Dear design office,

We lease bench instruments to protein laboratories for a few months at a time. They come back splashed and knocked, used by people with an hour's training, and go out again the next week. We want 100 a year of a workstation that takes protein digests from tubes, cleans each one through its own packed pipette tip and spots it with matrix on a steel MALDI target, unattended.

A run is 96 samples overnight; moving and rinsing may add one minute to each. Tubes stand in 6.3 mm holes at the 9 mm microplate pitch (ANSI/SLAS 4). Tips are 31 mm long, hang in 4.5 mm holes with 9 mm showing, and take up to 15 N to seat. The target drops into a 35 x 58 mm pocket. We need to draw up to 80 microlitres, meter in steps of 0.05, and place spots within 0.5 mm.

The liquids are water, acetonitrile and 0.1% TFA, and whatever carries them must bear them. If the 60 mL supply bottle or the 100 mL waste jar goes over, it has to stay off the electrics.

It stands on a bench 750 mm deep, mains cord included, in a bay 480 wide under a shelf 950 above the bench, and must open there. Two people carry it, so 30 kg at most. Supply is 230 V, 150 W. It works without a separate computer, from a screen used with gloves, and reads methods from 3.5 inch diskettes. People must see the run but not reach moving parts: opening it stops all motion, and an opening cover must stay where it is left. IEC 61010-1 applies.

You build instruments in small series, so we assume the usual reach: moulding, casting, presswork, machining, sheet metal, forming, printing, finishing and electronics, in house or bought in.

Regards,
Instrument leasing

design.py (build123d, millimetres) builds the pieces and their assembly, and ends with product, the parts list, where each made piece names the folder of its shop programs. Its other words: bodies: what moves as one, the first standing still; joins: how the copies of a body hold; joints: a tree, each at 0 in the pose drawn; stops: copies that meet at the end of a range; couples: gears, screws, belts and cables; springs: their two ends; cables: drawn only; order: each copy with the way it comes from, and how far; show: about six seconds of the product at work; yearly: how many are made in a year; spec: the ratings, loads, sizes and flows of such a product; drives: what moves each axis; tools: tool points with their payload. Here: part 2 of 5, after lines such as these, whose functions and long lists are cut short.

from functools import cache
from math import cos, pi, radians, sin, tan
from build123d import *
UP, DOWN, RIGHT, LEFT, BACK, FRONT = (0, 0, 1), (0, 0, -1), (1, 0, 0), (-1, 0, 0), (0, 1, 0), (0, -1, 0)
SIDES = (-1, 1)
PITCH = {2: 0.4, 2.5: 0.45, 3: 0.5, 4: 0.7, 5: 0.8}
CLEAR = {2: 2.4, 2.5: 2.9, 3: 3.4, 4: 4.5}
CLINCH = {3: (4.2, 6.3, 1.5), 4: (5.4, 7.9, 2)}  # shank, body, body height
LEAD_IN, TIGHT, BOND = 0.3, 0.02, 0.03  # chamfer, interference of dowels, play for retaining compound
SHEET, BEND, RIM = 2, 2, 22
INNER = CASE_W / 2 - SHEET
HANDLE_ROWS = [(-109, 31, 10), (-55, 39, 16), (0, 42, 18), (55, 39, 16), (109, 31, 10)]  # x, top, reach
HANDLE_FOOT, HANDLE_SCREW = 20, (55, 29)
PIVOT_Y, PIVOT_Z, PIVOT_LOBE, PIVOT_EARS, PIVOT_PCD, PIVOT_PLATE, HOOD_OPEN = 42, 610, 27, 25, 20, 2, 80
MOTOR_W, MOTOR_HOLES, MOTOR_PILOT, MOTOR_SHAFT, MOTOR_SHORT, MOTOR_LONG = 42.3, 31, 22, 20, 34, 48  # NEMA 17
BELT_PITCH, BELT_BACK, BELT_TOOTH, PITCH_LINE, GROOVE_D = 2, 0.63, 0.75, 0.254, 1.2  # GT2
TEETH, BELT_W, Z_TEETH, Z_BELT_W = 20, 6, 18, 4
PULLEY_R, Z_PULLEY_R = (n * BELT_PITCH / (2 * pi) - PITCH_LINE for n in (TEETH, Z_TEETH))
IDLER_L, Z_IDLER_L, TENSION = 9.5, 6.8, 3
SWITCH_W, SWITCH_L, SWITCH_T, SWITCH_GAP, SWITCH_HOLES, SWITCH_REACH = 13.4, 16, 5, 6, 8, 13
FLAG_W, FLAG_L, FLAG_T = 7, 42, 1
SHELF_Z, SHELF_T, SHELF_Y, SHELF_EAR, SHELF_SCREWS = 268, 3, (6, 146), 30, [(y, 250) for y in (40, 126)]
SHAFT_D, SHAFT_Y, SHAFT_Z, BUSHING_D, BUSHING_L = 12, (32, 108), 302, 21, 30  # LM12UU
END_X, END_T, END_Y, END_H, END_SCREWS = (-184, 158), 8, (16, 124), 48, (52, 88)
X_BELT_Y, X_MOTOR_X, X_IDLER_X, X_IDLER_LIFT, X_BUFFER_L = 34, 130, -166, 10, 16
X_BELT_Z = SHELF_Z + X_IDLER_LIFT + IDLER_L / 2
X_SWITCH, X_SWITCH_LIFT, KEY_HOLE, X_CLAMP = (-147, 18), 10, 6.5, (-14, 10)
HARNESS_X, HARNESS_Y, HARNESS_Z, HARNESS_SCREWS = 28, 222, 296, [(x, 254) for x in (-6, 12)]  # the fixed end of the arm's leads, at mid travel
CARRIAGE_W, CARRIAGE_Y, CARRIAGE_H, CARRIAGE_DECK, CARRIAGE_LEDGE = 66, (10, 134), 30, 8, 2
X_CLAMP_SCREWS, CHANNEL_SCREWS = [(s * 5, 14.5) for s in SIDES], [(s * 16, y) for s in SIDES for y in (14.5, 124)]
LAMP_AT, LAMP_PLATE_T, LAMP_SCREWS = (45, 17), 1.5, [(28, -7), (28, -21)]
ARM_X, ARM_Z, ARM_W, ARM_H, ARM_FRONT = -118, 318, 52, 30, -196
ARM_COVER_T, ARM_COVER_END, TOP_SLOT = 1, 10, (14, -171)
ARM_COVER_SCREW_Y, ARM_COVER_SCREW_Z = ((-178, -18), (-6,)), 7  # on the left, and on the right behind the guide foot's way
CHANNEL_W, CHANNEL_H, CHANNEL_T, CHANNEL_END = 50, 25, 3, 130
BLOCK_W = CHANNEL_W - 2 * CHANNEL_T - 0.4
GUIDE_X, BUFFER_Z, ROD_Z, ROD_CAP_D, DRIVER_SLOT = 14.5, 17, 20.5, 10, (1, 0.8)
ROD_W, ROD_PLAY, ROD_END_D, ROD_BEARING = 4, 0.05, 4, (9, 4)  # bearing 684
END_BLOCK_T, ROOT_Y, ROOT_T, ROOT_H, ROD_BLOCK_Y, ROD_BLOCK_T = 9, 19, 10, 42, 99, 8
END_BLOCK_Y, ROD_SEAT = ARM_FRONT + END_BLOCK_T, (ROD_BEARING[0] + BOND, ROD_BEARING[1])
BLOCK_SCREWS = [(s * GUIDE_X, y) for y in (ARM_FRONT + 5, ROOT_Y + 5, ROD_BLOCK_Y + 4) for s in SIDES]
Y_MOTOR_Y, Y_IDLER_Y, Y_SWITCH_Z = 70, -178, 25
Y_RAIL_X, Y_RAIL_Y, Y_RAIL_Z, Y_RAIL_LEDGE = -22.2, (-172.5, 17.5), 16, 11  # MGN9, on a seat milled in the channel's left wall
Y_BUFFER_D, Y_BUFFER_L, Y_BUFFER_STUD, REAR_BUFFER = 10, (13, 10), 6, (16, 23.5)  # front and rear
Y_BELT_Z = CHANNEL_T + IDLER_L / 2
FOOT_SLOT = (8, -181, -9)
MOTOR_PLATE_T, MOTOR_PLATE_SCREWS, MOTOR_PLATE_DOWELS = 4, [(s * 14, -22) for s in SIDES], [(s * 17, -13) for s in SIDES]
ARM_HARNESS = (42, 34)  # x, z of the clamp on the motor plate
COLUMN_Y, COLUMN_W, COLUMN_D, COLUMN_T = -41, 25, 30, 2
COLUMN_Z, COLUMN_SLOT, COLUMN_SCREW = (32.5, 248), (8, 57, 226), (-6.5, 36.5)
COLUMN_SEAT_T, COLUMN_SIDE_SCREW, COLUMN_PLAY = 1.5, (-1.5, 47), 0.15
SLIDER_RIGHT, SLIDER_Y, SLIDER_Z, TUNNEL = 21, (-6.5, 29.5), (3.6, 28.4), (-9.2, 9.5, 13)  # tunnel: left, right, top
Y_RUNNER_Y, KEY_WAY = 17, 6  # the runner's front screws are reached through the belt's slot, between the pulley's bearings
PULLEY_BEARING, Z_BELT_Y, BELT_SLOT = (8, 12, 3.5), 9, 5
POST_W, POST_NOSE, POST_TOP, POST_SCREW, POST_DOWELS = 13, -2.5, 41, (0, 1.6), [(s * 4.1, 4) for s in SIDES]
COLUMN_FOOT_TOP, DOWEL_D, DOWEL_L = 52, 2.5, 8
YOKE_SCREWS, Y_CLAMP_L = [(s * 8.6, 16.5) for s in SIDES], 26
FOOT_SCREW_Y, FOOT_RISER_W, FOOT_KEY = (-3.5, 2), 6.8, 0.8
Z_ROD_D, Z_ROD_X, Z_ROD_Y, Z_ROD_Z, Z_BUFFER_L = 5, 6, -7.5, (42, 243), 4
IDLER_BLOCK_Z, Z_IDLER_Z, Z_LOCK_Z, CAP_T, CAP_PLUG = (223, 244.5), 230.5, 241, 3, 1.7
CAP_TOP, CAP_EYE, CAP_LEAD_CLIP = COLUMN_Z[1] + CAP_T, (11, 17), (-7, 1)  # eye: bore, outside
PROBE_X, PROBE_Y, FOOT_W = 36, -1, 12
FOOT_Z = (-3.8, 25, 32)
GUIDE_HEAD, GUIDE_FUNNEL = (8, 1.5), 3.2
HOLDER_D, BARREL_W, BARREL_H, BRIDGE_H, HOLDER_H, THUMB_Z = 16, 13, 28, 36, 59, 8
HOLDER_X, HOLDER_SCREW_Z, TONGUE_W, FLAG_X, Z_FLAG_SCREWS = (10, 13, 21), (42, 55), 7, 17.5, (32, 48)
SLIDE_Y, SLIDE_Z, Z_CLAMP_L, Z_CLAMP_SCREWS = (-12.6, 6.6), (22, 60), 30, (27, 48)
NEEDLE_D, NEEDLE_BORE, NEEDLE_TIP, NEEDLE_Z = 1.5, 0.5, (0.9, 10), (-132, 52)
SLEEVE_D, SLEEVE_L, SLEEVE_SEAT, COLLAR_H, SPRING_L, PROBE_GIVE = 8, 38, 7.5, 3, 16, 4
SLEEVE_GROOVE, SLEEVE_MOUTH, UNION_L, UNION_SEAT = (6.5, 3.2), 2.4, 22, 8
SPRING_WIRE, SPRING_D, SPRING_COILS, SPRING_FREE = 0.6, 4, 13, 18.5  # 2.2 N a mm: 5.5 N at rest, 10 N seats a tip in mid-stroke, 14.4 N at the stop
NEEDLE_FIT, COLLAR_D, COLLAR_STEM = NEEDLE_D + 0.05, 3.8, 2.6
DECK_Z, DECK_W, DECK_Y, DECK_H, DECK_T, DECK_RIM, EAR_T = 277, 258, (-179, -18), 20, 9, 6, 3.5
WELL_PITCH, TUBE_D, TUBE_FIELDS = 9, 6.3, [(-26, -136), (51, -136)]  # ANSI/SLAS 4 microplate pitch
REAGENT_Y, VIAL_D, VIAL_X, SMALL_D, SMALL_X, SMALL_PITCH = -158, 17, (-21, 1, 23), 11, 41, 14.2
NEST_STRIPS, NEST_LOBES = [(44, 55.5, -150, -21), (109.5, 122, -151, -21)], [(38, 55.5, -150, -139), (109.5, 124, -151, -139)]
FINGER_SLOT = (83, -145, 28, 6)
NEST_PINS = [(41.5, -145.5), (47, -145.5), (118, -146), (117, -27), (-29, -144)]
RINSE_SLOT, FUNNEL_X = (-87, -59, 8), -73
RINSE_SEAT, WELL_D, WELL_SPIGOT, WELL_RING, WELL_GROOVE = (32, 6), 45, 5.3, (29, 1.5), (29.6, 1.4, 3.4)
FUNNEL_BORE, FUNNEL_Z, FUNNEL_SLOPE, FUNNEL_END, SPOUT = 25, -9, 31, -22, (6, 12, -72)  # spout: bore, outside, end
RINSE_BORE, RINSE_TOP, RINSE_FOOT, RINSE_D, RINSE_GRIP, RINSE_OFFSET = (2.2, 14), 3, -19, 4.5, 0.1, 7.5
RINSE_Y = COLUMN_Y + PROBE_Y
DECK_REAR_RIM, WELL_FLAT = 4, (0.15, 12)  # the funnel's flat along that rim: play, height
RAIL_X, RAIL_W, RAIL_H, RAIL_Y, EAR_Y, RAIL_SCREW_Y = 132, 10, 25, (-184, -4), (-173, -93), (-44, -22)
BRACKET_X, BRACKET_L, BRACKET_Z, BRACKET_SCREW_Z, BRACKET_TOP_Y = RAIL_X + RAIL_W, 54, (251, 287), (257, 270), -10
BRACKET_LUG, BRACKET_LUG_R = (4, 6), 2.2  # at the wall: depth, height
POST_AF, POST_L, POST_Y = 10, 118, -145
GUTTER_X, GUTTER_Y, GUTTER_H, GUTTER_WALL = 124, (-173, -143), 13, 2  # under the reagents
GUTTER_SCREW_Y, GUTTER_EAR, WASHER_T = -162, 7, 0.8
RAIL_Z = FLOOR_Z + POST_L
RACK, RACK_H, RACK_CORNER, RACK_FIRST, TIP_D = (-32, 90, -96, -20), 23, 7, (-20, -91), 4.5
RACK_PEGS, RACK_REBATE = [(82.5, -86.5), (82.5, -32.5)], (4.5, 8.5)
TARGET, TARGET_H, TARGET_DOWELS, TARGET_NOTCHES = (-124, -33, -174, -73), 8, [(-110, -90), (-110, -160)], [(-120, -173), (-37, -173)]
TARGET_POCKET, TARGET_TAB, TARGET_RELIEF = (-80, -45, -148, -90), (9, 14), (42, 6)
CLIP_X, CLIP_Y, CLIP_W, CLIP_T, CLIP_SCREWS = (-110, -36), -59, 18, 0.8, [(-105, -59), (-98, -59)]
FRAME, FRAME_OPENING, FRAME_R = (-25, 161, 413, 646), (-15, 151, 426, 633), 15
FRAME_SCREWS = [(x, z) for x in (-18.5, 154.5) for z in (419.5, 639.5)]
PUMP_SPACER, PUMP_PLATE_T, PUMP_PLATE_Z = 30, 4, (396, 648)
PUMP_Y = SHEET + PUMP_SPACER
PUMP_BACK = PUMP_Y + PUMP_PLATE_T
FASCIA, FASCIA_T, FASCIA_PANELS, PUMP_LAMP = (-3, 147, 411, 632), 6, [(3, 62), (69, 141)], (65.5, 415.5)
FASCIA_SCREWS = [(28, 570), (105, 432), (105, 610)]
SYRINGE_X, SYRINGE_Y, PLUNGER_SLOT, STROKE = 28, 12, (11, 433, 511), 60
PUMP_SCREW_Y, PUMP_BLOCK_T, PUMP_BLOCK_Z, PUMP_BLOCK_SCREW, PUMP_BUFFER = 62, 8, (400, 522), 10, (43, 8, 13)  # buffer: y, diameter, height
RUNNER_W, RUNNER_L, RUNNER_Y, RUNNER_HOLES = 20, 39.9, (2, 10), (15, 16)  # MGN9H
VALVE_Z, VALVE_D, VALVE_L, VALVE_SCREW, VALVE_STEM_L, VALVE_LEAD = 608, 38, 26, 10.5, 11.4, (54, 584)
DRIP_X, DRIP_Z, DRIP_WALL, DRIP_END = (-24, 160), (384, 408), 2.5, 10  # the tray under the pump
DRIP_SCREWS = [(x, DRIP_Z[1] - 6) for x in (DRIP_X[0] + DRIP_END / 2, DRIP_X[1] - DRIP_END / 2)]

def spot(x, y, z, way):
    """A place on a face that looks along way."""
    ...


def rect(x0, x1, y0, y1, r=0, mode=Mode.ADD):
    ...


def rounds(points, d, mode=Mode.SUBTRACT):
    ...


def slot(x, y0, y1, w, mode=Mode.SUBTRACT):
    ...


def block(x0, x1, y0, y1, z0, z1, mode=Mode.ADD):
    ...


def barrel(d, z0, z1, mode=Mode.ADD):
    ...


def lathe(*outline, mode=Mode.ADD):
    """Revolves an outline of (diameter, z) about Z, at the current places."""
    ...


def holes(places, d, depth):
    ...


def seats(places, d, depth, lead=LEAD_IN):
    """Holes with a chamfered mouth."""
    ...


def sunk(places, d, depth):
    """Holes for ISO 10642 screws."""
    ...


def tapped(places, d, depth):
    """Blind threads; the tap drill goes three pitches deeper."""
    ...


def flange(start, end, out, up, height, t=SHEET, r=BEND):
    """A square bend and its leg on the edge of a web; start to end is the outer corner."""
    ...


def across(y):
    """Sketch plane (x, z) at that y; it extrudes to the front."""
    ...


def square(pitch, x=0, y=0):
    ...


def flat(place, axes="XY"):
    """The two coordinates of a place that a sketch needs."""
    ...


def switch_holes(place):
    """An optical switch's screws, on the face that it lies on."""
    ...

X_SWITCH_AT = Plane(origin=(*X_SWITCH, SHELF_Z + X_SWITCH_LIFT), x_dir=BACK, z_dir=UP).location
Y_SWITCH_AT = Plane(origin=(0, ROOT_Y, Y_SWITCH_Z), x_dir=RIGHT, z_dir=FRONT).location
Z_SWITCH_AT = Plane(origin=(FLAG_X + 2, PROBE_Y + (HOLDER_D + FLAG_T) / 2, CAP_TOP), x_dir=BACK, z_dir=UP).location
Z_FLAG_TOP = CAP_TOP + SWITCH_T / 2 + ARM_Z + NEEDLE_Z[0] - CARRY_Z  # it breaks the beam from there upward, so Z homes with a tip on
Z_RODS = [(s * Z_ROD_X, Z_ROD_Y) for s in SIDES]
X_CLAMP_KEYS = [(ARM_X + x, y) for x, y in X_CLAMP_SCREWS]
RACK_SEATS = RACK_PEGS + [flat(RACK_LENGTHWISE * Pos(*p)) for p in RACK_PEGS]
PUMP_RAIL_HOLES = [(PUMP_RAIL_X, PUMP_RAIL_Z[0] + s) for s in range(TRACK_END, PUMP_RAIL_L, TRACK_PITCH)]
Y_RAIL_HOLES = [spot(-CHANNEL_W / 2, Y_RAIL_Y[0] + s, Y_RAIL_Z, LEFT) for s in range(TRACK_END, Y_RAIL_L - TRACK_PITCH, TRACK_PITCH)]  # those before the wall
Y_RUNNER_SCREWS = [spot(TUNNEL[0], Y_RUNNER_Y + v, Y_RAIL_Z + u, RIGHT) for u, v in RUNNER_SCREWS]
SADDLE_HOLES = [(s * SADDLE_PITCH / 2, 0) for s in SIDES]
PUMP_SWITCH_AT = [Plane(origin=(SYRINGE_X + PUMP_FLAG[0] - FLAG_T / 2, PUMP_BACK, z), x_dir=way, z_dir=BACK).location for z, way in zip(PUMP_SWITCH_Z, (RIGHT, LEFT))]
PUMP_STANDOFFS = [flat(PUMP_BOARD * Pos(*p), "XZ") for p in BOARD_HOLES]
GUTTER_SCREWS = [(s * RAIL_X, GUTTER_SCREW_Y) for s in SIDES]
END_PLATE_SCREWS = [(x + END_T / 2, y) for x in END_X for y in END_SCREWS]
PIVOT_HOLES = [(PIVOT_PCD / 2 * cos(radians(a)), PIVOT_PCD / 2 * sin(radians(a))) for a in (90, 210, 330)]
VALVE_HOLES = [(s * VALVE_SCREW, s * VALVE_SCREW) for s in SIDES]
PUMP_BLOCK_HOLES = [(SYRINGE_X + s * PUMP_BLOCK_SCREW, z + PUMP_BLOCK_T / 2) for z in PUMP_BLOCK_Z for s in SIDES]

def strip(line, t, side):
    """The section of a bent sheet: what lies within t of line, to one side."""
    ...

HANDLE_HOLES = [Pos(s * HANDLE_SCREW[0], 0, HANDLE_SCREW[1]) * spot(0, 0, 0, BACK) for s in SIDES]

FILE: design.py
def make_handle():
    """A shell pull, deepest in the middle, with a finger lip under its nose."""
    with BuildPart() as handle:
        for x, top, reach in HANDLE_ROWS:
            with BuildSketch(Plane.YZ.offset(x)):
                with BuildLine():
                    nose = (-reach, HANDLE_FOOT + 4)
                    Spline((0, top), nose, tangents=[(-1, -0.45), (-0.25, -1)])
                    Polyline(nose, (-reach, HANDLE_FOOT), (-reach + 3, HANDLE_FOOT), (-reach + 5, HANDLE_FOOT + 3), (0, HANDLE_FOOT + 3), (0, top))
                make_face()
        loft()
        holes(HANDLE_HOLES, 4, 6)
    return handle.part


def make_pivot_plate():
    with BuildPart() as plate:
        with BuildSketch():
            Circle(PIVOT_LOBE - 5)
            rounds(PIVOT_HOLES, CLEAR[4])
        extrude(amount=PIVOT_PLATE)
    return plate.part


# ---------------------------------------------------------------- X axis

def motor_slots(x, y, angle, pilot=True, d=CLEAR[3]):
    """Slotted holes in which a motor slides to tension its belt."""
    with Locations(*square(MOTOR_HOLES, x, y)):
        SlotCenterToCenter(TENSION, d, rotation=angle, mode=Mode.SUBTRACT)
    with Locations((x, y)):
        SlotCenterToCenter(TENSION, MOTOR_PILOT + 0.5 if pilot else 19, rotation=angle, mode=Mode.SUBTRACT)


def make_drive_shelf():
    corner, (front, back) = SHELF_T + BEND, SHELF_Y
    web = INNER - corner
    with BuildPart() as shelf:
        with BuildSketch(Plane.XY.offset(SHELF_Z - SHELF_T)):
            rect(-web, web, front + corner, back - corner)
            motor_slots(X_MOTOR_X, X_BELT_Y, 0)
            rounds(END_PLATE_SCREWS, CLEAR[4])
            rounds([(X_IDLER_X, X_BELT_Y)], CLINCH[3][0])
            rounds(X_CLAMP_KEYS, KEY_HOLE)  # the belt clamp's screws and their key pass here
        extrude(amount=SHELF_T)
        for y, way in ((front, FRONT), (back, BACK)):
            flange((-web + 4, y, SHELF_Z), (web - 4, y, SHELF_Z), way, DOWN, RIM, SHELF_T)
        for s in SIDES:
            flange((s * INNER, RIM + 6, SHELF_Z), (s * INNER, back - 8, SHELF_Z), (s, 0, 0), DOWN, SHELF_EAR, SHELF_T)
        holes([spot(s * INNER, y, z, (s, 0, 0)) for s in SIDES for y, z in SHELF_SCREWS], CLINCH[4][0], SHELF_T)
        holes([p * Pos(0, 0, -X_SWITCH_LIFT) for p in switch_holes(X_SWITCH_AT)], 2, SHELF_T)
        holes([spot(x, back, z, BACK) for x, z in HARNESS_SCREWS], 4, SHELF_T)
    return shelf.part


def make_harness_bracket():
    """Stands back from the shelf, and holds the fixed end of the arm's leads."""
    root, end, (low, high) = SHELF_Y[1], HARNESS_Y + 22, (HARNESS_SCREWS[0][1] + s * 8 for s in SIDES)
    with BuildPart() as bracket:
        with BuildSketch(Plane.YZ.offset(HARNESS_X - SHEET)):
            Polygon((root + SHEET + BEND, low), (end, low), (end, HARNESS_Z + 9), (HARNESS_Y - 22, HARNESS_Z + 9), (root + 30, high), (root + SHEET + BEND, high), align=None)
            fillet([v for v in vertices() if v.X > root + 10], 4)
            rounds([(HARNESS_Y + y, HARNESS_Z) for y, _ in SADDLE_HOLES], CLINCH[3][0])
        extrude(amount=SHEET)
        flange((HARNESS_X, root, low), (HARNESS_X, root, high), FRONT, LEFT, HARNESS_X - HARNESS_SCREWS[0][0] + 8)
        holes([spot(x, root, z, FRONT) for x, z in HARNESS_SCREWS], CLEAR[4], SHEET)
    return bracket.part


def make_end_plate():
    with BuildPart() as plate:
        with BuildSketch(Plane.YZ):
            rect(*END_Y, 0, END_H)
        extrude(amount=END_T)
        shafts = [(y, SHAFT_Z - SHELF_Z) for y in SHAFT_Y]
        seats([spot(END_T, y, z, RIGHT) for y, z in shafts], SHAFT_D, END_T)
        seats([spot(0, y, z, LEFT) for y, z in shafts], SHAFT_D, 1)
        holes([spot(END_T / 2, y, END_H, UP) for y in SHAFT_Y], 4, END_H - shafts[0][1])
        tapped([spot(END_T / 2, y, 0, DOWN) for y in END_SCREWS], 4, 9)
    return plate.part


def make_carriage():
    half, bore_z = CARRIAGE_W / 2, SHAFT_Z - ARM_Z
    with BuildPart() as carriage:
        with BuildSketch(Plane.XY.offset(-CARRIAGE_H)):
            rect(-half, half, *CARRIAGE_Y)
            motor_slots(0, Y_MOTOR_Y, 90)
        extrude(amount=CARRIAGE_H + CARRIAGE_LEDGE)
        block(-CHANNEL_W / 2 - 0.1, CHANNEL_W / 2 + 0.1, *CARRIAGE_Y, 0, CARRIAGE_LEDGE, Mode.SUBTRACT)  # squares the arm
        block(-half, half, Y_MOTOR_Y - 23.5, Y_MOTOR_Y + 23.5, -CARRIAGE_H, -CARRIAGE_DECK, Mode.SUBTRACT)
        seats([spot(half, y, bore_z, RIGHT) for y in SHAFT_Y], BUSHING_D, CARRIAGE_W)
        seats([spot(-half, y, bore_z, LEFT) for y in SHAFT_Y], BUSHING_D, 1)
        tapped([spot(x, y, 0, UP) for x, y in CHANNEL_SCREWS], 4, 8)
        tapped([spot(x, y, -CARRIAGE_H, DOWN) for x, y in X_CLAMP_SCREWS], 3, 7)
        tapped([spot(x, CARRIAGE_Y[1], z, BACK) for x, z in MOTOR_PLATE_SCREWS], 4, 9)
        holes([spot(x, CARRIAGE_Y[1], z, BACK) for x, z in MOTOR_PLATE_DOWELS], DOWEL_D - TIGHT, DOWEL_L - MOTOR_PLATE_T)
        tapped([spot(x, CARRIAGE_Y[0], z, FRONT) for x, z in LAMP_SCREWS], 3, 6)
    return carriage.part


def belt_slit(r, x0, x1, phase, z0, z1):
    """Room for one run of a GT2 belt along X at y = -r, with a rib midway between its teeth, one of which stands at x = phase."""
    first = x0 + (phase + BELT_PITCH / 2 - x0) % BELT_PITCH
    with BuildSketch(Plane.XY.offset(z0)) as slit:
        rect(x0, x1, -r - BELT_BACK, -r + BELT_TOOTH + 0.05)
        for n in range(int((x1 - x0) / BELT_PITCH)):
            x = first + n * BELT_PITCH
            rect(x - 0.4, x + 0.4, -r + 0.1, -r + 1, mode=Mode.SUBTRACT)
    return extrude(slit.sketch, z1 - z0, mode=Mode.PRIVATE)


def make_x_clamp():
    """Both ends of the belt are pressed in from above before it is screwed up; carries the home flag; z from the carriage's underside."""
    bottom, (left, right) = X_BELT_Z - BELT_W / 2 - ARM_Z + CARRIAGE_H - 1.2, X_CLAMP
    with BuildPart() as clamp:
        with BuildSketch():
            rect(left, right, CARRIAGE_Y[0], X_BELT_Y - 2.5, 1)
        extrude(amount=bottom)
        block(left - 10, left, X_SWITCH[1] - 0.8, X_SWITCH[1] + 0.8, bottom, bottom + SWITCH_T)
        add(Pos(0, X_BELT_Y, 0) * belt_slit(PULLEY_R, left, right, ARM_X - X_IDLER_X, bottom + 1.1, 0), mode=Mode.SUBTRACT)
        holes([spot(x, y, 0, UP) for x, y in X_CLAMP_SCREWS], CLEAR[3], -bottom)
        holes([spot(x, y, bottom, DOWN) for x, y in X_CLAMP_SCREWS], 6.2, -bottom - 6)
    return clamp.part


def make_lamp_plate():
    with BuildPart() as plate:
        with BuildSketch(across(0)):
            Polygon((23, -26), (36, -26), (54, 6), (54, 26), (28, 26), (28, 0), (23, 0), align=None)
            fillet([v for v in vertices()], 2)
            rounds(LAMP_SCREWS, CLEAR[3])
            rounds([LAMP_AT], 3.1)
        extrude(amount=LAMP_PLATE_T)
    return plate.part


# ---------------------------------------------------------------- arm

def cover_screws(half):
    """The slot parts the cover in two halves, so each side of the arm has its screws."""
    return [spot(s * half, y, ARM_COVER_SCREW_Z, way) for s, way, row in zip(SIDES, (LEFT, RIGHT), ARM_COVER_SCREW_Y) for y in row]


def make_arm_channel():
    half = CHANNEL_W / 2
    with BuildPart() as channel:
        with BuildSketch():
            rect(-half, half, ARM_FRONT, CHANNEL_END)
            slot(GUIDE_X, *FOOT_SLOT[1:], FOOT_SLOT[0])
            motor_slots(0, Y_MOTOR_Y, 90, False, 6.5)
            rounds(CHANNEL_SCREWS, CLEAR[4])
            rounds([(0, Y_IDLER_Y)], 3.2)
        extrude(amount=CHANNEL_T)
        for s in SIDES:
            block(s * (half - CHANNEL_T), s * half, ARM_FRONT, CHANNEL_END, CHANNEL_T, CHANNEL_H)
        block(Y_RAIL_X, 0, ARM_FRONT, CHANNEL_END, Y_RAIL_LEDGE, CHANNEL_H, Mode.SUBTRACT)
        sunk([spot(x, y, 0, DOWN) for x, y in BLOCK_SCREWS], 3, CHANNEL_T)
        sunk(Y_RAIL_HOLES, 4, CHANNEL_T)
        holes(cover_screws(half), 3, CHANNEL_T)
    return channel.part


def make_arm_cover():
    half, t = ARM_W / 2, ARM_COVER_T
    with BuildPart() as cover:
        with BuildSketch(Plane.XY.offset(ARM_H - t)):
            rect(-half + 2 * t, half - 2 * t, ARM_FRONT, ARM_COVER_END)
            slot(0, TOP_SLOT[1], ARM_COVER_END + TOP_SLOT[0], TOP_SLOT[0])  # open at the rear, so that the cover slides off past the column
        extrude(amount=t)
        for s in SIDES:
            flange((s * half, ARM_FRONT, ARM_H), (s * half, ARM_COVER_END, ARM_H), (s, 0, 0), DOWN, ARM_H - 1, t, t)
        holes(cover_screws(half), CLEAR[3], t)
    return cover.part


def arm_block(thick, top):
    """A block that stands in the channel on two screws; y from its front face."""
    with BuildSketch(across(thick)) as section:
        rect(-BLOCK_W / 2, BLOCK_W / 2, CHANNEL_T, top)
    extrude(section.sketch, thick)


def make_end_block():
    with BuildPart() as end:
        arm_block(END_BLOCK_T, ARM_H - ARM_COVER_T)
        tapped([spot(x, y - ARM_FRONT, CHANNEL_T, DOWN) for x, y in BLOCK_SCREWS[:2]], 3, 6)
        holes([spot(s * GUIDE_X, 0, BUFFER_Z, FRONT) for s in SIDES], 3, END_BLOCK_T)  # for the buffers' studs
        seats([spot(0, END_BLOCK_T, ROD_Z, BACK)], *ROD_SEAT)
        holes([spot(0, 0, ROD_Z, FRONT)], 7.5, END_BLOCK_T)
        holes([spot(0, 0, ROD_Z, FRONT)], ROD_CAP_D + 0.5, 4)
    return end.part


def make_root_block():
    with BuildPart() as root:
        arm_block(ROOT_T, ROOT_H)
        with BuildSketch(across(ROOT_T)):
            rect(-9, 9, -3, TUNNEL[2], 2.5)
            slot(0, ROD_Z - 3.75, SLIDER_Z[1] + 2, 7.5, Mode.ADD)  # passes the drive rod and the home flag
        extrude(amount=ROOT_T, mode=Mode.SUBTRACT)
        tapped([spot(x, y - ROOT_Y, CHANNEL_T, DOWN) for x, y in BLOCK_SCREWS[2:4]], 3, 6)
        holes([spot(REAR_BUFFER[0], 0, REAR_BUFFER[1], FRONT)], 3, ROOT_T)
        tapped([Pos(0, -ROOT_Y, 0) * p for p in switch_holes(Y_SWITCH_AT)], 2, 6)
    return root.part


def make_rod_block():
    with BuildPart() as support:
        arm_block(ROD_BLOCK_T, ARM_H - ARM_COVER_T)
        tapped([spot(x, y - ROD_BLOCK_Y, CHANNEL_T, DOWN) for x, y in BLOCK_SCREWS[4:]], 3, 6)
        seats([spot(0, 0, ROD_Z, FRONT)], *ROD_SEAT)
        holes([spot(0, 0, ROD_Z, FRONT)], 7.5, ROD_BLOCK_T)
    return support.part


def make_motor_plate():
    """Two dowels set it, and so the motor, to the drive rod; its wing takes the clamp of the arm's leads."""
    (x, z), top = ARM_HARNESS, ROD_Z + 22
    with BuildPart() as plate:
        with BuildSketch(across(MOTOR_PLATE_T)):
            Polygon((-22, 1 - CARRIAGE_H), (22, 1 - CARRIAGE_H), (22, z - 8), (x + 19, z - 8), (x + 19, top), (-22, top), align=None)
            fillet(vertices(), 5)
            rounds([(0, ROD_Z)], MOTOR_PILOT + 0.1)
            rounds(square(MOTOR_HOLES, 0, ROD_Z), CLEAR[3])
            rounds(MOTOR_PLATE_SCREWS, CLEAR[4])
            rounds(MOTOR_PLATE_DOWELS[:1], DOWEL_D)
            with Locations(MOTOR_PLATE_DOWELS[1]):  # the other dowel only clocks it
                SlotOverall(DOWEL_D + 1, DOWEL_D + BOND, mode=Mode.SUBTRACT)
            rounds([(x + u, z) for u, _ in SADDLE_HOLES], 3)
        extrude(amount=MOTOR_PLATE_T)
    return plate.part


SQUARE_L, ROD_STUBS = ROD_BLOCK_Y - END_BLOCK_Y - 0.3, (7.8, 17)


def make_drive_rod():
    """Square rod along which the Z pulley slides; z = 0 at its front shoulder."""
    d, (front, rear) = ROD_END_D - 0.01, ROD_STUBS
    with BuildPart() as rod:
        with BuildSketch():
            Rectangle(ROD_W, ROD_W)
        extrude(amount=-SQUARE_L)
        lathe((0, front), (d - 0.6, front), (d, front - 0.3), (d, 0), (0, 0))
        lathe((0, -SQUARE_L), (d, -SQUARE_L), (d, 0.3 - SQUARE_L - rear), (d - 0.6, -SQUARE_L - rear), (0, -SQUARE_L - rear))
    return rod.part


def driver_slot(z0, z1):
    block(-DRIVER_SLOT[0] / 2, DRIVER_SLOT[0] / 2, -ROD_CAP_D, ROD_CAP_D, z0, z1, Mode.SUBTRACT)


def make_rod_cap():
    """Slotted, so that the Z drive can be turned by hand."""
    with BuildPart() as cap:
        lathe((0, 4.5), (ROD_CAP_D - 0.6, 4.5), (ROD_CAP_D, 4.2), (ROD_CAP_D, 0), (0, 0))
        holes([spot(0, 0, 0, DOWN)], ROD_END_D + 0.05, 2.8)
        driver_slot(4.5 - DRIVER_SLOT[1], 4.5)
    return cap.part


# ---------------------------------------------------------------- slider and column

BEARING_Y = (Z_BELT_Y - BELT_SLOT / 2 - PULLEY_BEARING[2], Z_BELT_Y + BELT_SLOT / 2)


def make_slider():
    """Is screwed by its left face to the runner of the arm's rail."""
    (front, back), (bottom, top), left = SLIDER_Y, SLIDER_Z, Y_RAIL_X + RUNNER_Y[1]
    with BuildPart() as slider:
        with BuildSketch(across(back)):
            rect(left, SLIDER_RIGHT, bottom, top)
            rect(*TUNNEL[:2], 0, TUNNEL[2], mode=Mode.SUBTRACT)
        extrude(amount=back - front)
        with BuildSketch(Plane.XY.offset(top)):  # the post that passes the cover's slot
            rounds([(0, POST_NOSE + POST_W / 2)], POST_W, Mode.ADD)
            rect(-POST_W / 2, POST_W / 2, POST_NOSE + POST_W / 2, back)
            rect(-POST_W, POST_W, Z_BELT_Y - BELT_SLOT / 2, back, mode=Mode.SUBTRACT)
        extrude(amount=POST_TOP - top)
        with BuildSketch(), Locations((0, Z_BELT_Y)):
            SlotOverall(17, BELT_SLOT)
        extrude(amount=top, mode=Mode.SUBTRACT)
        holes(Y_RUNNER_SCREWS, CLEAR[3], TUNNEL[0] - left)
        holes([p * Rot(180, 0, 0) for p in Y_RUNNER_SCREWS], KEY_WAY, SLIDER_RIGHT - TUNNEL[0])
        seats([spot(0, back, ROD_Z, BACK)], PULLEY_BEARING[1], back - BEARING_Y[0])
        holes([spot(0, back, ROD_Z, BACK)], 10.5, back - front)
        tapped([spot(*POST_SCREW, POST_TOP, UP)], 4, 10.2)
        holes([spot(x, y, POST_TOP, UP) for x, y in POST_DOWELS], DOWEL_D - TIGHT, DOWEL_L / 2)
        tapped([spot(x, back, z, BACK) for x, z in YOKE_SCREWS], 2.5, 6)
        block(GUIDE_X - FOOT_RISER_W / 2 - 0.02, GUIDE_X + FOOT_RISER_W / 2 + 0.02, front, back, bottom, bottom + FOOT_KEY, Mode.SUBTRACT)  # keys the guide foot
        tapped([spot(GUIDE_X, y, bottom + FOOT_KEY, DOWN) for y in FOOT_SCREW_Y], 2.5, 4.7)
    return slider.part


def make_y_clamp():
    """Is pressed down over both ends of the Y belt, and then slid into the slider; retains the pulley's rear bearing and carries the home flag; y from the slider's rear face."""
    floor, spigot = Y_BELT_Z - BELT_W / 2, BEARING_Y[1] + PULLEY_BEARING[2] + 0.2 - SLIDER_Y[1]
    with BuildPart() as clamp:
        with BuildSketch(across(3)):
            rect(-7.8, 7.8, TUNNEL[2] - 1.5, SLIDER_Z[1])
            rect(-11.5, 11.5, YOKE_SCREWS[0][1] - 3, YOKE_SCREWS[0][1] + 3, 1)
            rounds(YOKE_SCREWS, CLEAR[2.5])
        extrude(amount=3)
        with BuildSketch(across(0)):
            rounds([(0, ROD_Z)], PULLEY_BEARING[1] - 0.4, Mode.ADD)
        extrude(amount=-spigot)
        holes([spot(0, 3, ROD_Z, BACK)], 9.4, 3 - spigot)
        block(2.5, 9, 3 - Y_CLAMP_L, 3, floor - 0.5, TUNNEL[2] - 0.2)
        add(Rot(0, 0, 90) * belt_slit(PULLEY_R, 3 - Y_CLAMP_L, 3, Y_MOTOR_Y - COLUMN_Y - SLIDER_Y[1], floor - 0.5, floor + BELT_W + 0.1), mode=Mode.SUBTRACT)
        block(-0.8, 0.8, 3, 10, 25.4, SLIDER_Z[1])
    return clamp.part


def grooves(r, teeth, z0, z1):
    with BuildSketch(Plane.XY.offset(z0)) as section, PolarLocations(r - BELT_TOOTH + GROOVE_D / 2, teeth):
        Circle(GROOVE_D / 2)
    extrude(section.sketch, z1 - z0, mode=Mode.SUBTRACT)


def make_z_pulley():
    d, teeth, shoulder = PULLEY_BEARING[0] - BOND, BELT_SLOT / 2 - 0.3, BELT_SLOT / 2
    end = shoulder + PULLEY_BEARING[2]
    half = [(d - 0.6, end), (d, end - 0.3), (d, shoulder), (9, shoulder), (9, teeth), (2 * Z_PULLEY_R, teeth)]
    with BuildPart() as pulley:
        lathe((0, end), *half, *[(d, -z) for d, z in half[::-1]], (0, -end))
        grooves(Z_PULLEY_R, Z_TEETH, -teeth, teeth)
        with BuildSketch():
            Rectangle(ROD_W + ROD_PLAY, ROD_W + ROD_PLAY)
        extrude(amount=end, both=True, mode=Mode.SUBTRACT)
    return pulley.part


def column_plug(datum=0):
    """What fits inside the column; datum takes up the play at the left and front faces."""
    half_w, half_d = COLUMN_W / 2 - COLUMN_T - COLUMN_PLAY, COLUMN_D / 2 - COLUMN_T - COLUMN_PLAY
    rect(-half_w - datum, half_w, -half_d - datum, half_d, 1.5)


COLUMN_SCREWS = [spot(COLUMN_SCREW[0], -COLUMN_D / 2, COLUMN_SCREW[1], FRONT), spot(-COLUMN_W / 2, *COLUMN_SIDE_SCREW, LEFT)]


def make_column_foot():
    """Is dowelled to the slider's post. The column stands on its flange, and two screws draw it against two of its faces."""
    bottom, top = COLUMN_Z[0] - COLUMN_SEAT_T, COLUMN_FOOT_TOP
    with BuildPart() as foot:
        with BuildSketch(Plane.XY.offset(bottom)):
            Rectangle(COLUMN_W, COLUMN_D)
        extrude(amount=COLUMN_SEAT_T)
        with BuildSketch(Plane.XY.offset(COLUMN_Z[0])):
            column_plug(COLUMN_PLAY)
        extrude(amount=top - COLUMN_Z[0])
        for front, up_to in ((Z_BELT_Y - BELT_SLOT / 2, top), (POST_NOSE - 0.5, POST_TOP)):  # room for the belt, and for the post
            with BuildSketch(Plane.XY.offset(bottom)):
                rect(-8, 8, front, COLUMN_D, 3)
            extrude(amount=up_to - bottom, mode=Mode.SUBTRACT)
        holes([spot(*POST_SCREW, top, UP)], CLEAR[4], top - POST_TOP)
        holes([spot(*POST_DOWELS[1], POST_TOP, DOWN)], DOWEL_D, DOWEL_L / 2 + 0.5)
        with BuildSketch(Plane.XY.offset(POST_TOP)), Locations(POST_DOWELS[0]):  # the other dowel only clocks it
            SlotOverall(DOWEL_D + 1, DOWEL_D + BOND)
        extrude(amount=DOWEL_L / 2 + 0.5, mode=Mode.SUBTRACT)
        seats([spot(x, y, top, UP) for x, y in Z_RODS], Z_ROD_D, top - Z_ROD_Z[0])
        tapped([p * Pos(0, 0, -COLUMN_T) for p in COLUMN_SCREWS], 3, 5)
    return foot.part

Z_LOCK = spot(Z_ROD_X, Z_BELT_Y - Z_IDLER_L / 2, Z_LOCK_Z, BACK)


def make_column():
    with BuildPart() as column:
        with BuildSketch(Plane.XY.offset(COLUMN_Z[0])):
            Rectangle(COLUMN_W, COLUMN_D)
            Rectangle(COLUMN_W - 2 * COLUMN_T, COLUMN_D - 2 * COLUMN_T, mode=Mode.SUBTRACT)
        extrude(amount=COLUMN_Z[1] - COLUMN_Z[0])
        with BuildSketch(Plane.YZ.offset(COLUMN_W / 2)):
            slot(PROBE_Y, *COLUMN_SLOT[1:], COLUMN_SLOT[0], Mode.ADD)
        extrude(amount=-COLUMN_T, mode=Mode.SUBTRACT)
        holes(COLUMN_SCREWS, CLEAR[3], COLUMN_T)
        holes([spot(Z_ROD_X, COLUMN_D / 2, Z_LOCK_Z + 1, BACK)], 6, COLUMN_T)  # for the idler block's set screw
    return column.part


def make_idler_block():
    """The cap's screw draws it up the Z rods to tension the belt; the set screw locks it there."""
    back, half = Z_BELT_Y - Z_IDLER_L / 2, COLUMN_W / 2 - COLUMN_T - COLUMN_PLAY
    with BuildPart() as holder:
        with BuildSketch(Plane.XY.offset(IDLER_BLOCK_Z[0])):
            rect(-half, half, COLUMN_T + COLUMN_PLAY - COLUMN_D / 2, back, 1.5)
        extrude(amount=IDLER_BLOCK_Z[1] - IDLER_BLOCK_Z[0])
        seats([spot(x, y, IDLER_BLOCK_Z[0], DOWN) for x, y in Z_RODS], Z_ROD_D, IDLER_BLOCK_Z[1] - IDLER_BLOCK_Z[0])
        holes([Z_LOCK], 3, back - Z_ROD_Y)
        seats([spot(0, back, Z_IDLER_Z, BACK)], 3 - TIGHT, 7.2)
        tapped([spot(0, 0, IDLER_BLOCK_Z[1], UP)], 3, 8)
    return holder.part


def make_column_cap():
    """Carries the Z switch and the clip of its lead; its eye leads the tube straight down to the needle."""
    bore, eye = CAP_EYE
    with BuildPart() as cap:
        with BuildSketch():
            RectangleRounded(COLUMN_W, COLUMN_D, 1)
            rect(0, PROBE_X, PROBE_Y - 4, PROBE_Y + 4)
            rounds([(PROBE_X, PROBE_Y)], eye, Mode.ADD)
            fillet([v for v in vertices() if abs(abs(v.Y - PROBE_Y) - 4) < 0.01], 3)
            rounds([flat(p) for p in switch_holes(Z_SWITCH_AT)], 2)
        extrude(amount=CAP_T)
        with BuildSketch():
            column_plug()
            rounds([flat(p) for p in switch_holes(Z_SWITCH_AT)], 2)
        extrude(amount=-CAP_PLUG)
        sunk([spot(0, 0, CAP_T, UP)], 3, 2 * CAP_T)
        holes([spot(*CAP_LEAD_CLIP, CAP_T, UP)], 3, 2 * CAP_T)
        seats([spot(PROBE_X, PROBE_Y, CAP_T, UP)], bore, CAP_T, 0.8)
        seats([spot(PROBE_X, PROBE_Y, 0, DOWN)], bore, 1, 0.8)
    return cap.part


def make_guide_foot():
    """Hangs from a groove in the slider through the arm's floor, and reaches round to the needle; it is slid along the groove until that runs free."""
    (bottom, under, top), side = FOOT_Z, ARM_W / 2 + 1.5
    riser, tip, seat = [GUIDE_X + s * FOOT_RISER_W / 2 for s in SIDES], PROBE_X + FOOT_W / 2, SLIDER_Z[0] + FOOT_KEY
    with BuildPart() as foot:
        with BuildSketch(across(PROBE_Y + FOOT_W / 2)):
            Polygon((riser[0], bottom), (side + 3.5, bottom), (side + 3.5, under), (tip, under), (tip, top), (side, top), (side, bottom + 3),
                    (riser[1], bottom + 3), (riser[1], seat), (riser[0], seat), align=None)
            fillet([v for v in vertices() if abs(v.Y - bottom - 3) < 0.1], 1.5)
        extrude(amount=FOOT_W)
        holes([spot(GUIDE_X, y, bottom, DOWN) for y in FOOT_SCREW_Y], CLEAR[2.5], seat - bottom)
        holes([spot(PROBE_X, PROBE_Y, under, DOWN)], 5, top - under)
        holes([spot(PROBE_X, PROBE_Y, under, DOWN)], GUIDE_HEAD[0] + 0.4, GUIDE_HEAD[1])
    return foot.part


def make_needle_guide():
    """Screws in from below until it is flush; its lower face strips the tip, and its funnel takes the needle's step."""
    (d, head), high, bore = GUIDE_HEAD, FOOT_Z[2] - FOOT_Z[1], NEEDLE_FIT
    with BuildPart() as guide:
        lathe((bore, 0), (d, 0), (d, head), (3.8, head), (3.8, head + 1.5), (5, head + 1.5), (5, high - 0.4), (4.2, high), (GUIDE_FUNNEL, high), (bore, high - (GUIDE_FUNNEL - bore) / 2))
        driver_slot(0, DRIVER_SLOT[1])
    return guide.part


# ---------------------------------------------------------------- Z slide and probe

def make_z_slide():
    """Runs on the right rod; its fork on the left one keeps it from turning."""
    with BuildPart() as slide:
        with BuildSketch(Plane.XY.offset(SLIDE_Z[0])):
            rect(-HOLDER_X[0], HOLDER_X[0], *SLIDE_Y, 1.5)
        extrude(amount=SLIDE_Z[1] - SLIDE_Z[0])
        seats([spot(*Z_RODS[1], SLIDE_Z[1], UP)], Z_ROD_D, SLIDE_Z[1] - SLIDE_Z[0])
        block(-HOLDER_X[0], Z_ROD_D / 2 + 0.5 - Z_ROD_X, Z_ROD_Y - Z_ROD_D / 2, Z_ROD_Y + Z_ROD_D / 2, *SLIDE_Z, Mode.SUBTRACT)
        tapped([spot(HOLDER_X[0], PROBE_Y, z, RIGHT) for z in HOLDER_SCREW_Z], 3, 10)
        tapped([spot(0, SLIDE_Y[1], z, BACK) for z in Z_CLAMP_SCREWS], 2.5, 6.5)
    return slide.part


def make_z_clamp():
    """Is pressed over both ends of the belt from behind, and then screwed to the slide."""
    back = Z_BELT_Y + Z_BELT_W / 2 + 1.4
    with BuildPart() as clamp:
        with BuildSketch(across(back)):
            rect(-3.6, 8.6, SLIDE_Z[0], SLIDE_Z[0] + Z_CLAMP_L, 1)
        extrude(amount=back - SLIDE_Y[1])
        run = Plane(origin=(0, 0, 0), x_dir=UP, z_dir=FRONT).location
        add(run * belt_slit(Z_PULLEY_R, SLIDE_Z[0], SLIDE_Z[0] + Z_CLAMP_L, 0, 1.3 - back, -SLIDE_Y[1]), mode=Mode.SUBTRACT)
        screws = [spot(0, back, z, BACK) for z in Z_CLAMP_SCREWS]
        holes(screws, CLEAR[2.5], back)
        holes(screws, 5, back - SLIDE_Y[1] - 2.6)
    return clamp.part


def make_probe_holder():
    tongue, shoulder, plate = HOLDER_X
    inner, outer = PROBE_X - BARREL_W / 2, PROBE_X + BARREL_W / 2
    with BuildPart() as holder:
        with BuildSketch(across(PROBE_Y + HOLDER_D / 2)):
            Polygon((inner, 0), (outer, 0), (outer, BRIDGE_H), (plate, BRIDGE_H), (plate, HOLDER_H), (shoulder, HOLDER_H), (shoulder, BARREL_H), (inner, BARREL_H), align=None)
            fillet([v for v in vertices() if (round(v.X, 1), round(v.Y, 1)) in ((inner, BARREL_H), (plate, BRIDGE_H))], 3)
        extrude(amount=HOLDER_D)
        with BuildSketch(Plane.YZ.offset(tongue)):
            slot(PROBE_Y, BRIDGE_H - 1, HOLDER_H, TONGUE_W, Mode.ADD)
        extrude(amount=shoulder - tongue)
        holes([spot(plate, PROBE_Y, z, RIGHT) for z in HOLDER_SCREW_Z], CLEAR[3], plate - tongue)
        seats([spot(PROBE_X, PROBE_Y, BRIDGE_H, UP)], SLEEVE_D, BRIDGE_H)
        holes([spot(PROBE_X, PROBE_Y - HOLDER_D / 2, THUMB_Z, FRONT)], 4, HOLDER_D / 2)
        tapped([spot(FLAG_X, PROBE_Y + HOLDER_D / 2, z, BACK) for z in Z_FLAG_SCREWS], 2.5, 6)
    return holder.part


def make_flag():
    with BuildPart() as flag:
        with BuildSketch():
            RectangleRounded(FLAG_W, FLAG_L, 1)
            rounds([(0, 0)], CLEAR[2.5])
        extrude(amount=FLAG_T)
    return flag.part


def make_z_flag():
    with BuildPart() as flag:
        with BuildSketch(across(FLAG_T)):
            rect(-FLAG_W / 2, FLAG_W / 2, Z_FLAG_SCREWS[0] - 4, Z_FLAG_TOP, 1)
            rounds([(0, z) for z in Z_FLAG_SCREWS], CLEAR[2.5])
        extrude(amount=FLAG_T)
    return flag.part


CAP_NOSE = SLEEVE_L - SLEEVE_SEAT - COLLAR_H - SPRING_L
SLEEVE_THREAD = CAP_NOSE + 1.5


def make_probe_sleeve():
    """The thumb screw stands in its groove, and so takes the push of seating a tip. Its mouth is wide: only cap and guide bear on the needle."""
    d, bore, (neck, wide), thread = SLEEVE_D - 0.05, 5 - PITCH[5], SLEEVE_GROOVE, SLEEVE_L - SLEEVE_THREAD
    low, high = THUMB_Z - wide / 2, THUMB_Z + wide / 2
    with BuildPart() as sleeve:
        lathe((SLEEVE_MOUTH, 0), (d - 0.6, 0), (d, 0.3), (d, low), (neck, low), (neck, high), (d, high), (d, BRIDGE_H), (10, BRIDGE_H), (10, SLEEVE_L),
              (5, SLEEVE_L), (5, thread), (bore, thread), (bore, SLEEVE_SEAT), (SLEEVE_MOUTH, SLEEVE_SEAT))
    return sleeve.part


def make_probe_cap():
    with BuildPart() as cap:
        lathe((NEEDLE_FIT, 4), (7.4, 4), (8, 3.7), (8, 0), (3.8, 0), (3.8, -1.5), (5, -1.5), (5, 0.4 - CAP_NOSE), (4.2, -CAP_NOSE), (NEEDLE_FIT, -CAP_NOSE))
    return cap.part


def make_needle():
    """Its ground step seals in the tip, just above the bed."""
    length, (d, step) = NEEDLE_Z[1] - NEEDLE_Z[0], NEEDLE_TIP
    with BuildPart() as needle:
        lathe((NEEDLE_BORE, 0), (d, 0), (d, step), (NEEDLE_D, step), (NEEDLE_D, length), (NEEDLE_BORE, length))
    return needle.part


def make_needle_collar():
    top = COLLAR_H + SPRING_L - PROBE_GIVE
    with BuildPart() as collar:
        lathe((NEEDLE_FIT, 0), (COLLAR_D, 0), (COLLAR_D, COLLAR_H), (COLLAR_STEM, COLLAR_H), (COLLAR_STEM, top), (NEEDLE_FIT, top))
    return collar.part


def make_probe_spring():
    with BuildPart() as spring:
        barrel(SPRING_D, 0, SPRING_L)
        barrel(SPRING_D - 2 * SPRING_WIRE, 0, SPRING_L, Mode.SUBTRACT)
    return spring.part


# ---------------------------------------------------------------- deck

def wells(x, y, across_x, across_y):
    return [(x + i * WELL_PITCH, y + j * WELL_PITCH) for j in range(across_y) for i in range(across_x)]


def make_deck():
    half, (front, back) = DECK_W / 2, DECK_Y
    body = RAIL_X - RAIL_W / 2 - 0.3
    with BuildPart() as deck:
        with BuildSketch():
            rect(-half, half, front, back, 2)
            for s in SIDES:
                for y in EAR_Y:
                    rect(s * (half - 6), s * (RAIL_X + RAIL_W / 2), y - 6, y + 6, 2)
            fillet([v for v in vertices() if abs(abs(v.X) - half) < 0.01 and any(abs(abs(v.Y - y) - 6) < 0.01 for y in EAR_Y)], 3)
        extrude(amount=-EAR_T)
        with BuildSketch(Plane.XY.offset(-EAR_T)):
            rect(-body, body, front, back, 2)
        extrude(amount=EAR_T - DECK_H)
        with BuildSketch(Plane.XY.offset(-DECK_T)):
            rect(-body + DECK_RIM, body - DECK_RIM, front + DECK_RIM + 4, back - DECK_REAR_RIM, 8)
        extrude(amount=DECK_T - DECK_H, mode=Mode.SUBTRACT)
        with BuildSketch():  # nest of the right-hand field, and a finger hollow
            for recess in NEST_STRIPS + NEST_LOBES:
                rect(*recess, 3)
            with Locations(FINGER_SLOT[:2]):
                SlotOverall(*FINGER_SLOT[2:])
        extrude(amount=-1, mode=Mode.SUBTRACT)
        with BuildSketch():
            rounds([well for field in TUBE_FIELDS for well in wells(*field, 8, 12)], TUBE_D, Mode.ADD)
            rounds(RACK_SEATS, DOWEL_D + 0.1, Mode.ADD)
            rounds([(x, REAGENT_Y) for x in VIAL_X], VIAL_D, Mode.ADD)
            rounds([(SMALL_X + k * SMALL_PITCH, REAGENT_Y) for k in range(6)], SMALL_D, Mode.ADD)
            rounds([(s * RAIL_X, y) for s in SIDES for y in EAR_Y], CLEAR[3], Mode.ADD)
            rounds(TARGET_DOWELS, 3 - TIGHT, Mode.ADD)
            rounds(NEST_PINS, DOWEL_D - TIGHT, Mode.ADD)
            rounds(CLIP_SCREWS, 2.5, Mode.ADD)
        extrude(amount=-DECK_T, mode=Mode.SUBTRACT)
        with BuildSketch(), Locations((sum(RINSE_SLOT[:2]) / 2, RINSE_Y)):
            SlotOverall(RINSE_SLOT[1] - RINSE_SLOT[0], RINSE_SLOT[2])
        extrude(amount=-DECK_T, mode=Mode.SUBTRACT)
        holes([spot(x, y, 0, UP) for x, y in TARGET_NOTCHES], 7, 4)
        seats([spot(FUNNEL_X, RINSE_Y, -DECK_T, DOWN)], *RINSE_SEAT, 0.6)
    return deck.part


def make_tip_rack():
    x0, x1, y0, y1 = RACK
    with BuildPart() as rack:
        with BuildSketch():
            Polygon((x0, y0), (x1 - RACK_CORNER, y0), (x1, y0 + RACK_CORNER), (x1, y1), (x0, y1), align=None)
            fillet(vertices(), 1)
        extrude(amount=RACK_H)
        seats([spot(x, y, RACK_H, UP) for x, y in wells(*RACK_FIRST, 12, 8)], TIP_D, RACK_H, 0.5)
        holes([spot(x, y, 0, DOWN) for x, y in RACK_PEGS], DOWEL_D - TIGHT, DOWEL_L / 2)
        block(x0, x1, y1 - RACK_REBATE[0], y1, 0, RACK_REBATE[1], Mode.SUBTRACT)  # on the second seat it reaches over the target holder
    return rack.part


def make_target_holder():
    x0, x1, y0, y1 = TARGET_POCKET
    middle = (x0 + x1) / 2
    with BuildPart() as holder:
        with BuildSketch():
            rect(*TARGET, 2)
        extrude(amount=TARGET_H)
        with BuildSketch(Plane.XY.offset(TARGET_H)):
            rect(*TARGET_POCKET, 2.5)
            rect(middle - TARGET_TAB[0] / 2, middle + TARGET_TAB[0] / 2, y1 - TARGET_TAB[1], y1 + 5, 2, Mode.SUBTRACT)
            fillet([v for v in vertices() if abs(v.Y - y1) < 0.01 and abs(v.X - middle) < TARGET_TAB[0]], 2.5)
        extrude(amount=-1.5, mode=Mode.SUBTRACT)
        with BuildSketch(Plane.XY.offset(TARGET_H)), Locations((middle, y0)):
            SlotOverall(*TARGET_RELIEF)
        extrude(amount=-3, mode=Mode.SUBTRACT)
        holes([spot(middle, y0, TARGET_H, UP)], 2.4, TARGET_H)
        seats([spot(x, y, 0, DOWN) for x, y in TARGET_DOWELS], 3.2, 6)
    return holder.part


def make_target_clip():
    """A leaf that holds a spare slide down; its nose presses on the deck."""
    x0, x1 = CLIP_X
    with BuildLine() as underside:
        FilletPolyline((x0, 0), (x0 + 24, 0), (x0 + 32, 3), (x1 - 20, 3), (x1 - 9, -0.4), (x1, 3), radius=3)
    with BuildPart() as clip:
        extrude(across(CLIP_Y) * strip(underside.wire(), CLIP_T, Side.LEFT), CLIP_W / 2, both=True)
        holes([spot(x, y, CLIP_T, UP) for x, y in CLIP_SCREWS], CLEAR[2.5], CLIP_T)
    return clip.part


def make_drain_well():
    """A funnel under the whole of the deck's slot, whose spout ends over the jar; an O-ring seals it and holds it in the deck, and a flat clocks it on the rear rim."""
    d, (floor, low, high), (bore, spout, end) = RINSE_SEAT[0] - 0.1, WELL_GROOVE, SPOUT
    throat = FUNNEL_Z - (FUNNEL_BORE - bore) / 2 * tan(radians(FUNNEL_SLOPE))
    with BuildPart() as well:
        lathe((FUNNEL_BORE, WELL_SPIGOT), (d - 0.6, WELL_SPIGOT), (d, WELL_SPIGOT - 0.3), (d, high), (floor, high), (floor, low), (d, low), (d, 0), (WELL_D, 0),
              (WELL_D, FUNNEL_END), (spout, FUNNEL_END), (spout, end + 4), (bore + 2, end), (bore, end), (bore, throat), (FUNNEL_BORE, FUNNEL_Z))
        holes([Pos(RINSE_OFFSET, 0, 0)], RINSE_D, -RINSE_FOOT)
        block(-WELL_D, WELL_D, DECK_Y[1] - DECK_REAR_RIM - RINSE_Y - WELL_FLAT[0], WELL_D, -WELL_FLAT[1], 0, Mode.SUBTRACT)
    return well.part


def make_rinse_well():
    """A blind nozzle whose mouth stands 15 above the funnel's slope: water from the needle rises round it, runs over, and falls away."""
    (bore, deep), d, top = RINSE_BORE, RINSE_D + RINSE_GRIP, RINSE_TOP
    with BuildPart() as well:
        lathe((bore, top - 0.5), (bore + 1, top), (d - 1, top), (d, top - 0.5), (d, RINSE_FOOT + 0.5), (d - 1, RINSE_FOOT), (0, RINSE_FOOT), (0, top - deep - 0.3 * bore), (bore, top - deep))
    return well.part


def make_deck_rail():
    with BuildPart() as rail:
        with BuildSketch(Plane.YZ):
            rect(*RAIL_Y, 0, RAIL_H)
            rounds([(y, RAIL_H / 2) for y in RAIL_SCREW_Y], 4)
        extrude(amount=RAIL_W / 2, both=True)
        tapped([spot(0, y, RAIL_H, UP) for y in EAR_Y], 3, 7)
        tapped([spot(0, GUTTER_SCREW_Y, 0, DOWN)], 4, 8.5)
        holes([spot(0, POST_Y, RAIL_H, UP)], CLEAR[4], RAIL_H)
        holes([spot(0, POST_Y, RAIL_H, UP)], 7.5, RAIL_H - 13)
    return rail.part


def make_gutter():
    """Hangs under the rails; it holds 69 mL, nearly three times what the reagent row does."""
    (front, back), wide, wall = GUTTER_Y, RAIL_X + RAIL_W / 2, GUTTER_WALL
    with BuildPart() as gutter:
        with BuildSketch():
            rect(-GUTTER_X, GUTTER_X, front, back)
            rect(-wide, wide, front, GUTTER_SCREW_Y + GUTTER_EAR)
            fillet(vertices(), 4)
            rounds(GUTTER_SCREWS, CLEAR[4] + 1)  # room to grow with the heat
        extrude(amount=-GUTTER_H)
        with BuildSketch():
            rect(wall - GUTTER_X, GUTTER_X - wall, front + wall, back - wall, 4)
        extrude(amount=wall - GUTTER_H, mode=Mode.SUBTRACT)
    return gutter.part


def make_deck_bracket():
    with BuildPart() as bracket:
        with BuildSketch(Plane.YZ):
            rect(-BRACKET_L, 0, *BRACKET_Z)
            rect(-BRACKET_LUG[0], 0, BRACKET_Z[1], BRACKET_Z[1] + BRACKET_LUG[1])
            fillet([v for v in vertices() if (v.X, v.Y) == (-BRACKET_LUG[0], BRACKET_Z[1])], BRACKET_LUG_R)
            rounds([(y, RAIL_Z + RAIL_H / 2) for y in RAIL_SCREW_Y], CLEAR[4])
        extrude(amount=RAIL_W / 2, both=True)
        tapped([spot(0, 0, z, BACK) for z in BRACKET_SCREW_Z], 4, 9)
        tapped([spot(0, BRACKET_TOP_Y, BRACKET_Z[1], UP)], 4, 7)
    return bracket.part


def make_deck_post():
    with BuildPart() as post:
        with BuildSketch():
            RegularPolygon(POST_AF / 2, 6, major_radius=False)
        extrude(amount=POST_L)
        tapped([spot(0, 0, POST_L, UP), spot(0, 0, 0, DOWN)], 4, 9)
    return post.part


# ---------------------------------------------------------------- pump

def make_pump_frame():
    with BuildPart() as frame:
        with BuildSketch(across(0)):
            rect(*FRAME, 6)
            rect(*FRAME_OPENING, FRAME_R, Mode.SUBTRACT)
            rounds(FRAME_SCREWS, CLEAR[4])
        extrude(amount=SHEET)
    return frame.part


def make_pump_plate():
    with BuildPart() as plate:
        with BuildSketch(across(PUMP_PLATE_T)):
            rect(FRAME[0] - 2, FRAME[1] + 2, *PUMP_PLATE_Z, 4)
            rect(SYRINGE_X - PLUNGER_SLOT[0] / 2, SYRINGE_X + PLUNGER_SLOT[0] / 2, *PLUNGER_SLOT[1:], 2, Mode.SUBTRACT)
            rounds(FRAME_SCREWS, CLEAR[4])
            rounds(FASCIA_SCREWS + DRIP_SCREWS, CLEAR[3])
            rounds(PUMP_STANDOFFS, CLINCH[3][0])
            rounds([(SYRINGE_X, VALVE_Z)], MOTOR_PILOT + 0.3)
            rounds([PUMP_LAMP, VALVE_LEAD], 7)
            rounds([(SYRINGE_X + x, VALVE_Z + z) for x, z in VALVE_HOLES], 3)
            rounds([flat(p, "XZ") for place in PUMP_SWITCH_AT for p in switch_holes(place)], 2)
        extrude(amount=PUMP_PLATE_T)
        sunk([spot(x, 0, z, FRONT) for x, z in PUMP_BLOCK_HOLES + square(MOTOR_HOLES, SYRINGE_X, VALVE_Z)], 3, PUMP_PLATE_T)
        sunk([spot(x, 0, z, FRONT) for x, z in PUMP_RAIL_HOLES], 4, PUMP_PLATE_T)
    return plate.part


def make_pump_fascia():
    with BuildPart() as fascia:
        with BuildSketch(across(0)):
            rect(*FASCIA, 6)
            rect(SYRINGE_X - PLUNGER_SLOT[0] / 2, SYRINGE_X + PLUNGER_SLOT[0] / 2, *PLUNGER_SLOT[1:], 2, Mode.SUBTRACT)
            rounds([(SYRINGE_X, VALVE_Z)], 8)
            rounds([(SYRINGE_X + x, VALVE_Z + z) for x, z in VALVE_HOLES], CLEAR[3])
            rounds([PUMP_LAMP], 3.1)
            rounds([VALVE_LEAD], 4)
        extrude(amount=FASCIA_T)
        with BuildSketch(across(-FASCIA_T)):  # seams round the syringe's panel and the blank one
            for x0, x1 in FASCIA_PANELS:
                rect(x0, x1, FASCIA[2] + 8, FASCIA[3] - 3, 5)
                rect(x0 + 2, x1 - 2, FASCIA[2] + 10, FASCIA[3] - 5, 3, Mode.SUBTRACT)
        extrude(amount=-1, mode=Mode.SUBTRACT)
        holes([spot(x, 0, z, BACK) for x, z in FASCIA_SCREWS], 4, 4.5)
        holes([spot(PUMP_LAMP[0], 0, PUMP_LAMP[1], BACK)], 4.5, 3)
    return fascia.part


def make_drip_tray():
    """Fills the gap between wall and pump, and holds more than the reservoir does."""
    (x0, x1), (bottom, top), front = DRIP_X, DRIP_Z, SHEET + 0.5
    with BuildPart() as tray:
        with BuildSketch(Plane.XY.offset(bottom)):
            rect(x0, x1, front, PUMP_Y, 1)
        extrude(amount=top - bottom)
        with BuildSketch(Plane.XY.offset(top)):
            rect(x0 + DRIP_END, x1 - DRIP_END, front + DRIP_WALL, PUMP_Y - DRIP_WALL, 6)
        extrude(amount=bottom + DRIP_WALL - top, mode=Mode.SUBTRACT)
        with Locations(*[spot(x, PUMP_Y, z, BACK) for x, z in DRIP_SCREWS]):
            lathe((0, 0), (2.3, 0), (2.3, -11), (0, -11.7), mode=Mode.SUBTRACT)
    return tray.part


def pump_block():
    """y from the back of the pump plate."""
    with BuildSketch() as outline:
        rect(-21.5, 21.5, 0, PUMP_SCREW_Y - PUMP_BACK + 21.5)
    extrude(outline.sketch, PUMP_BLOCK_T)
    tapped([spot(s * PUMP_BLOCK_SCREW, 0, PUMP_BLOCK_T / 2, FRONT) for s in SIDES], 3, 7)


def make_pump_foot():
    with BuildPart() as foot:
        pump_block()
        holes([spot(0, PUMP_BUFFER[0] - PUMP_BACK, PUMP_BLOCK_T, UP)], 4, PUMP_BLOCK_T)
        seats([spot(0, PUMP_SCREW_Y - PUMP_BACK, PUMP_BLOCK_T, UP)], *ROD_SEAT)
        holes([spot(0, PUMP_SCREW_Y - PUMP_BACK, PUMP_BLOCK_T, UP)], 7.5, PUMP_BLOCK_T)
    return foot.part


def make_pump_head():
    screw_y = PUMP_SCREW_Y - PUMP_BACK
    with BuildPart() as head:
        pump_block()
        holes([spot(0, PUMP_BUFFER[0] - PUMP_BACK, 0, DOWN)], 4, PUMP_BLOCK_T)
        holes([spot(0, screw_y, 0, DOWN)], MOTOR_PILOT + 0.1, PUMP_BLOCK_T)
        holes([spot(x, y, 0, DOWN) for x, y in square(MOTOR_HOLES, 0, screw_y)], CLEAR[3], PUMP_BLOCK_T)
    return head.part
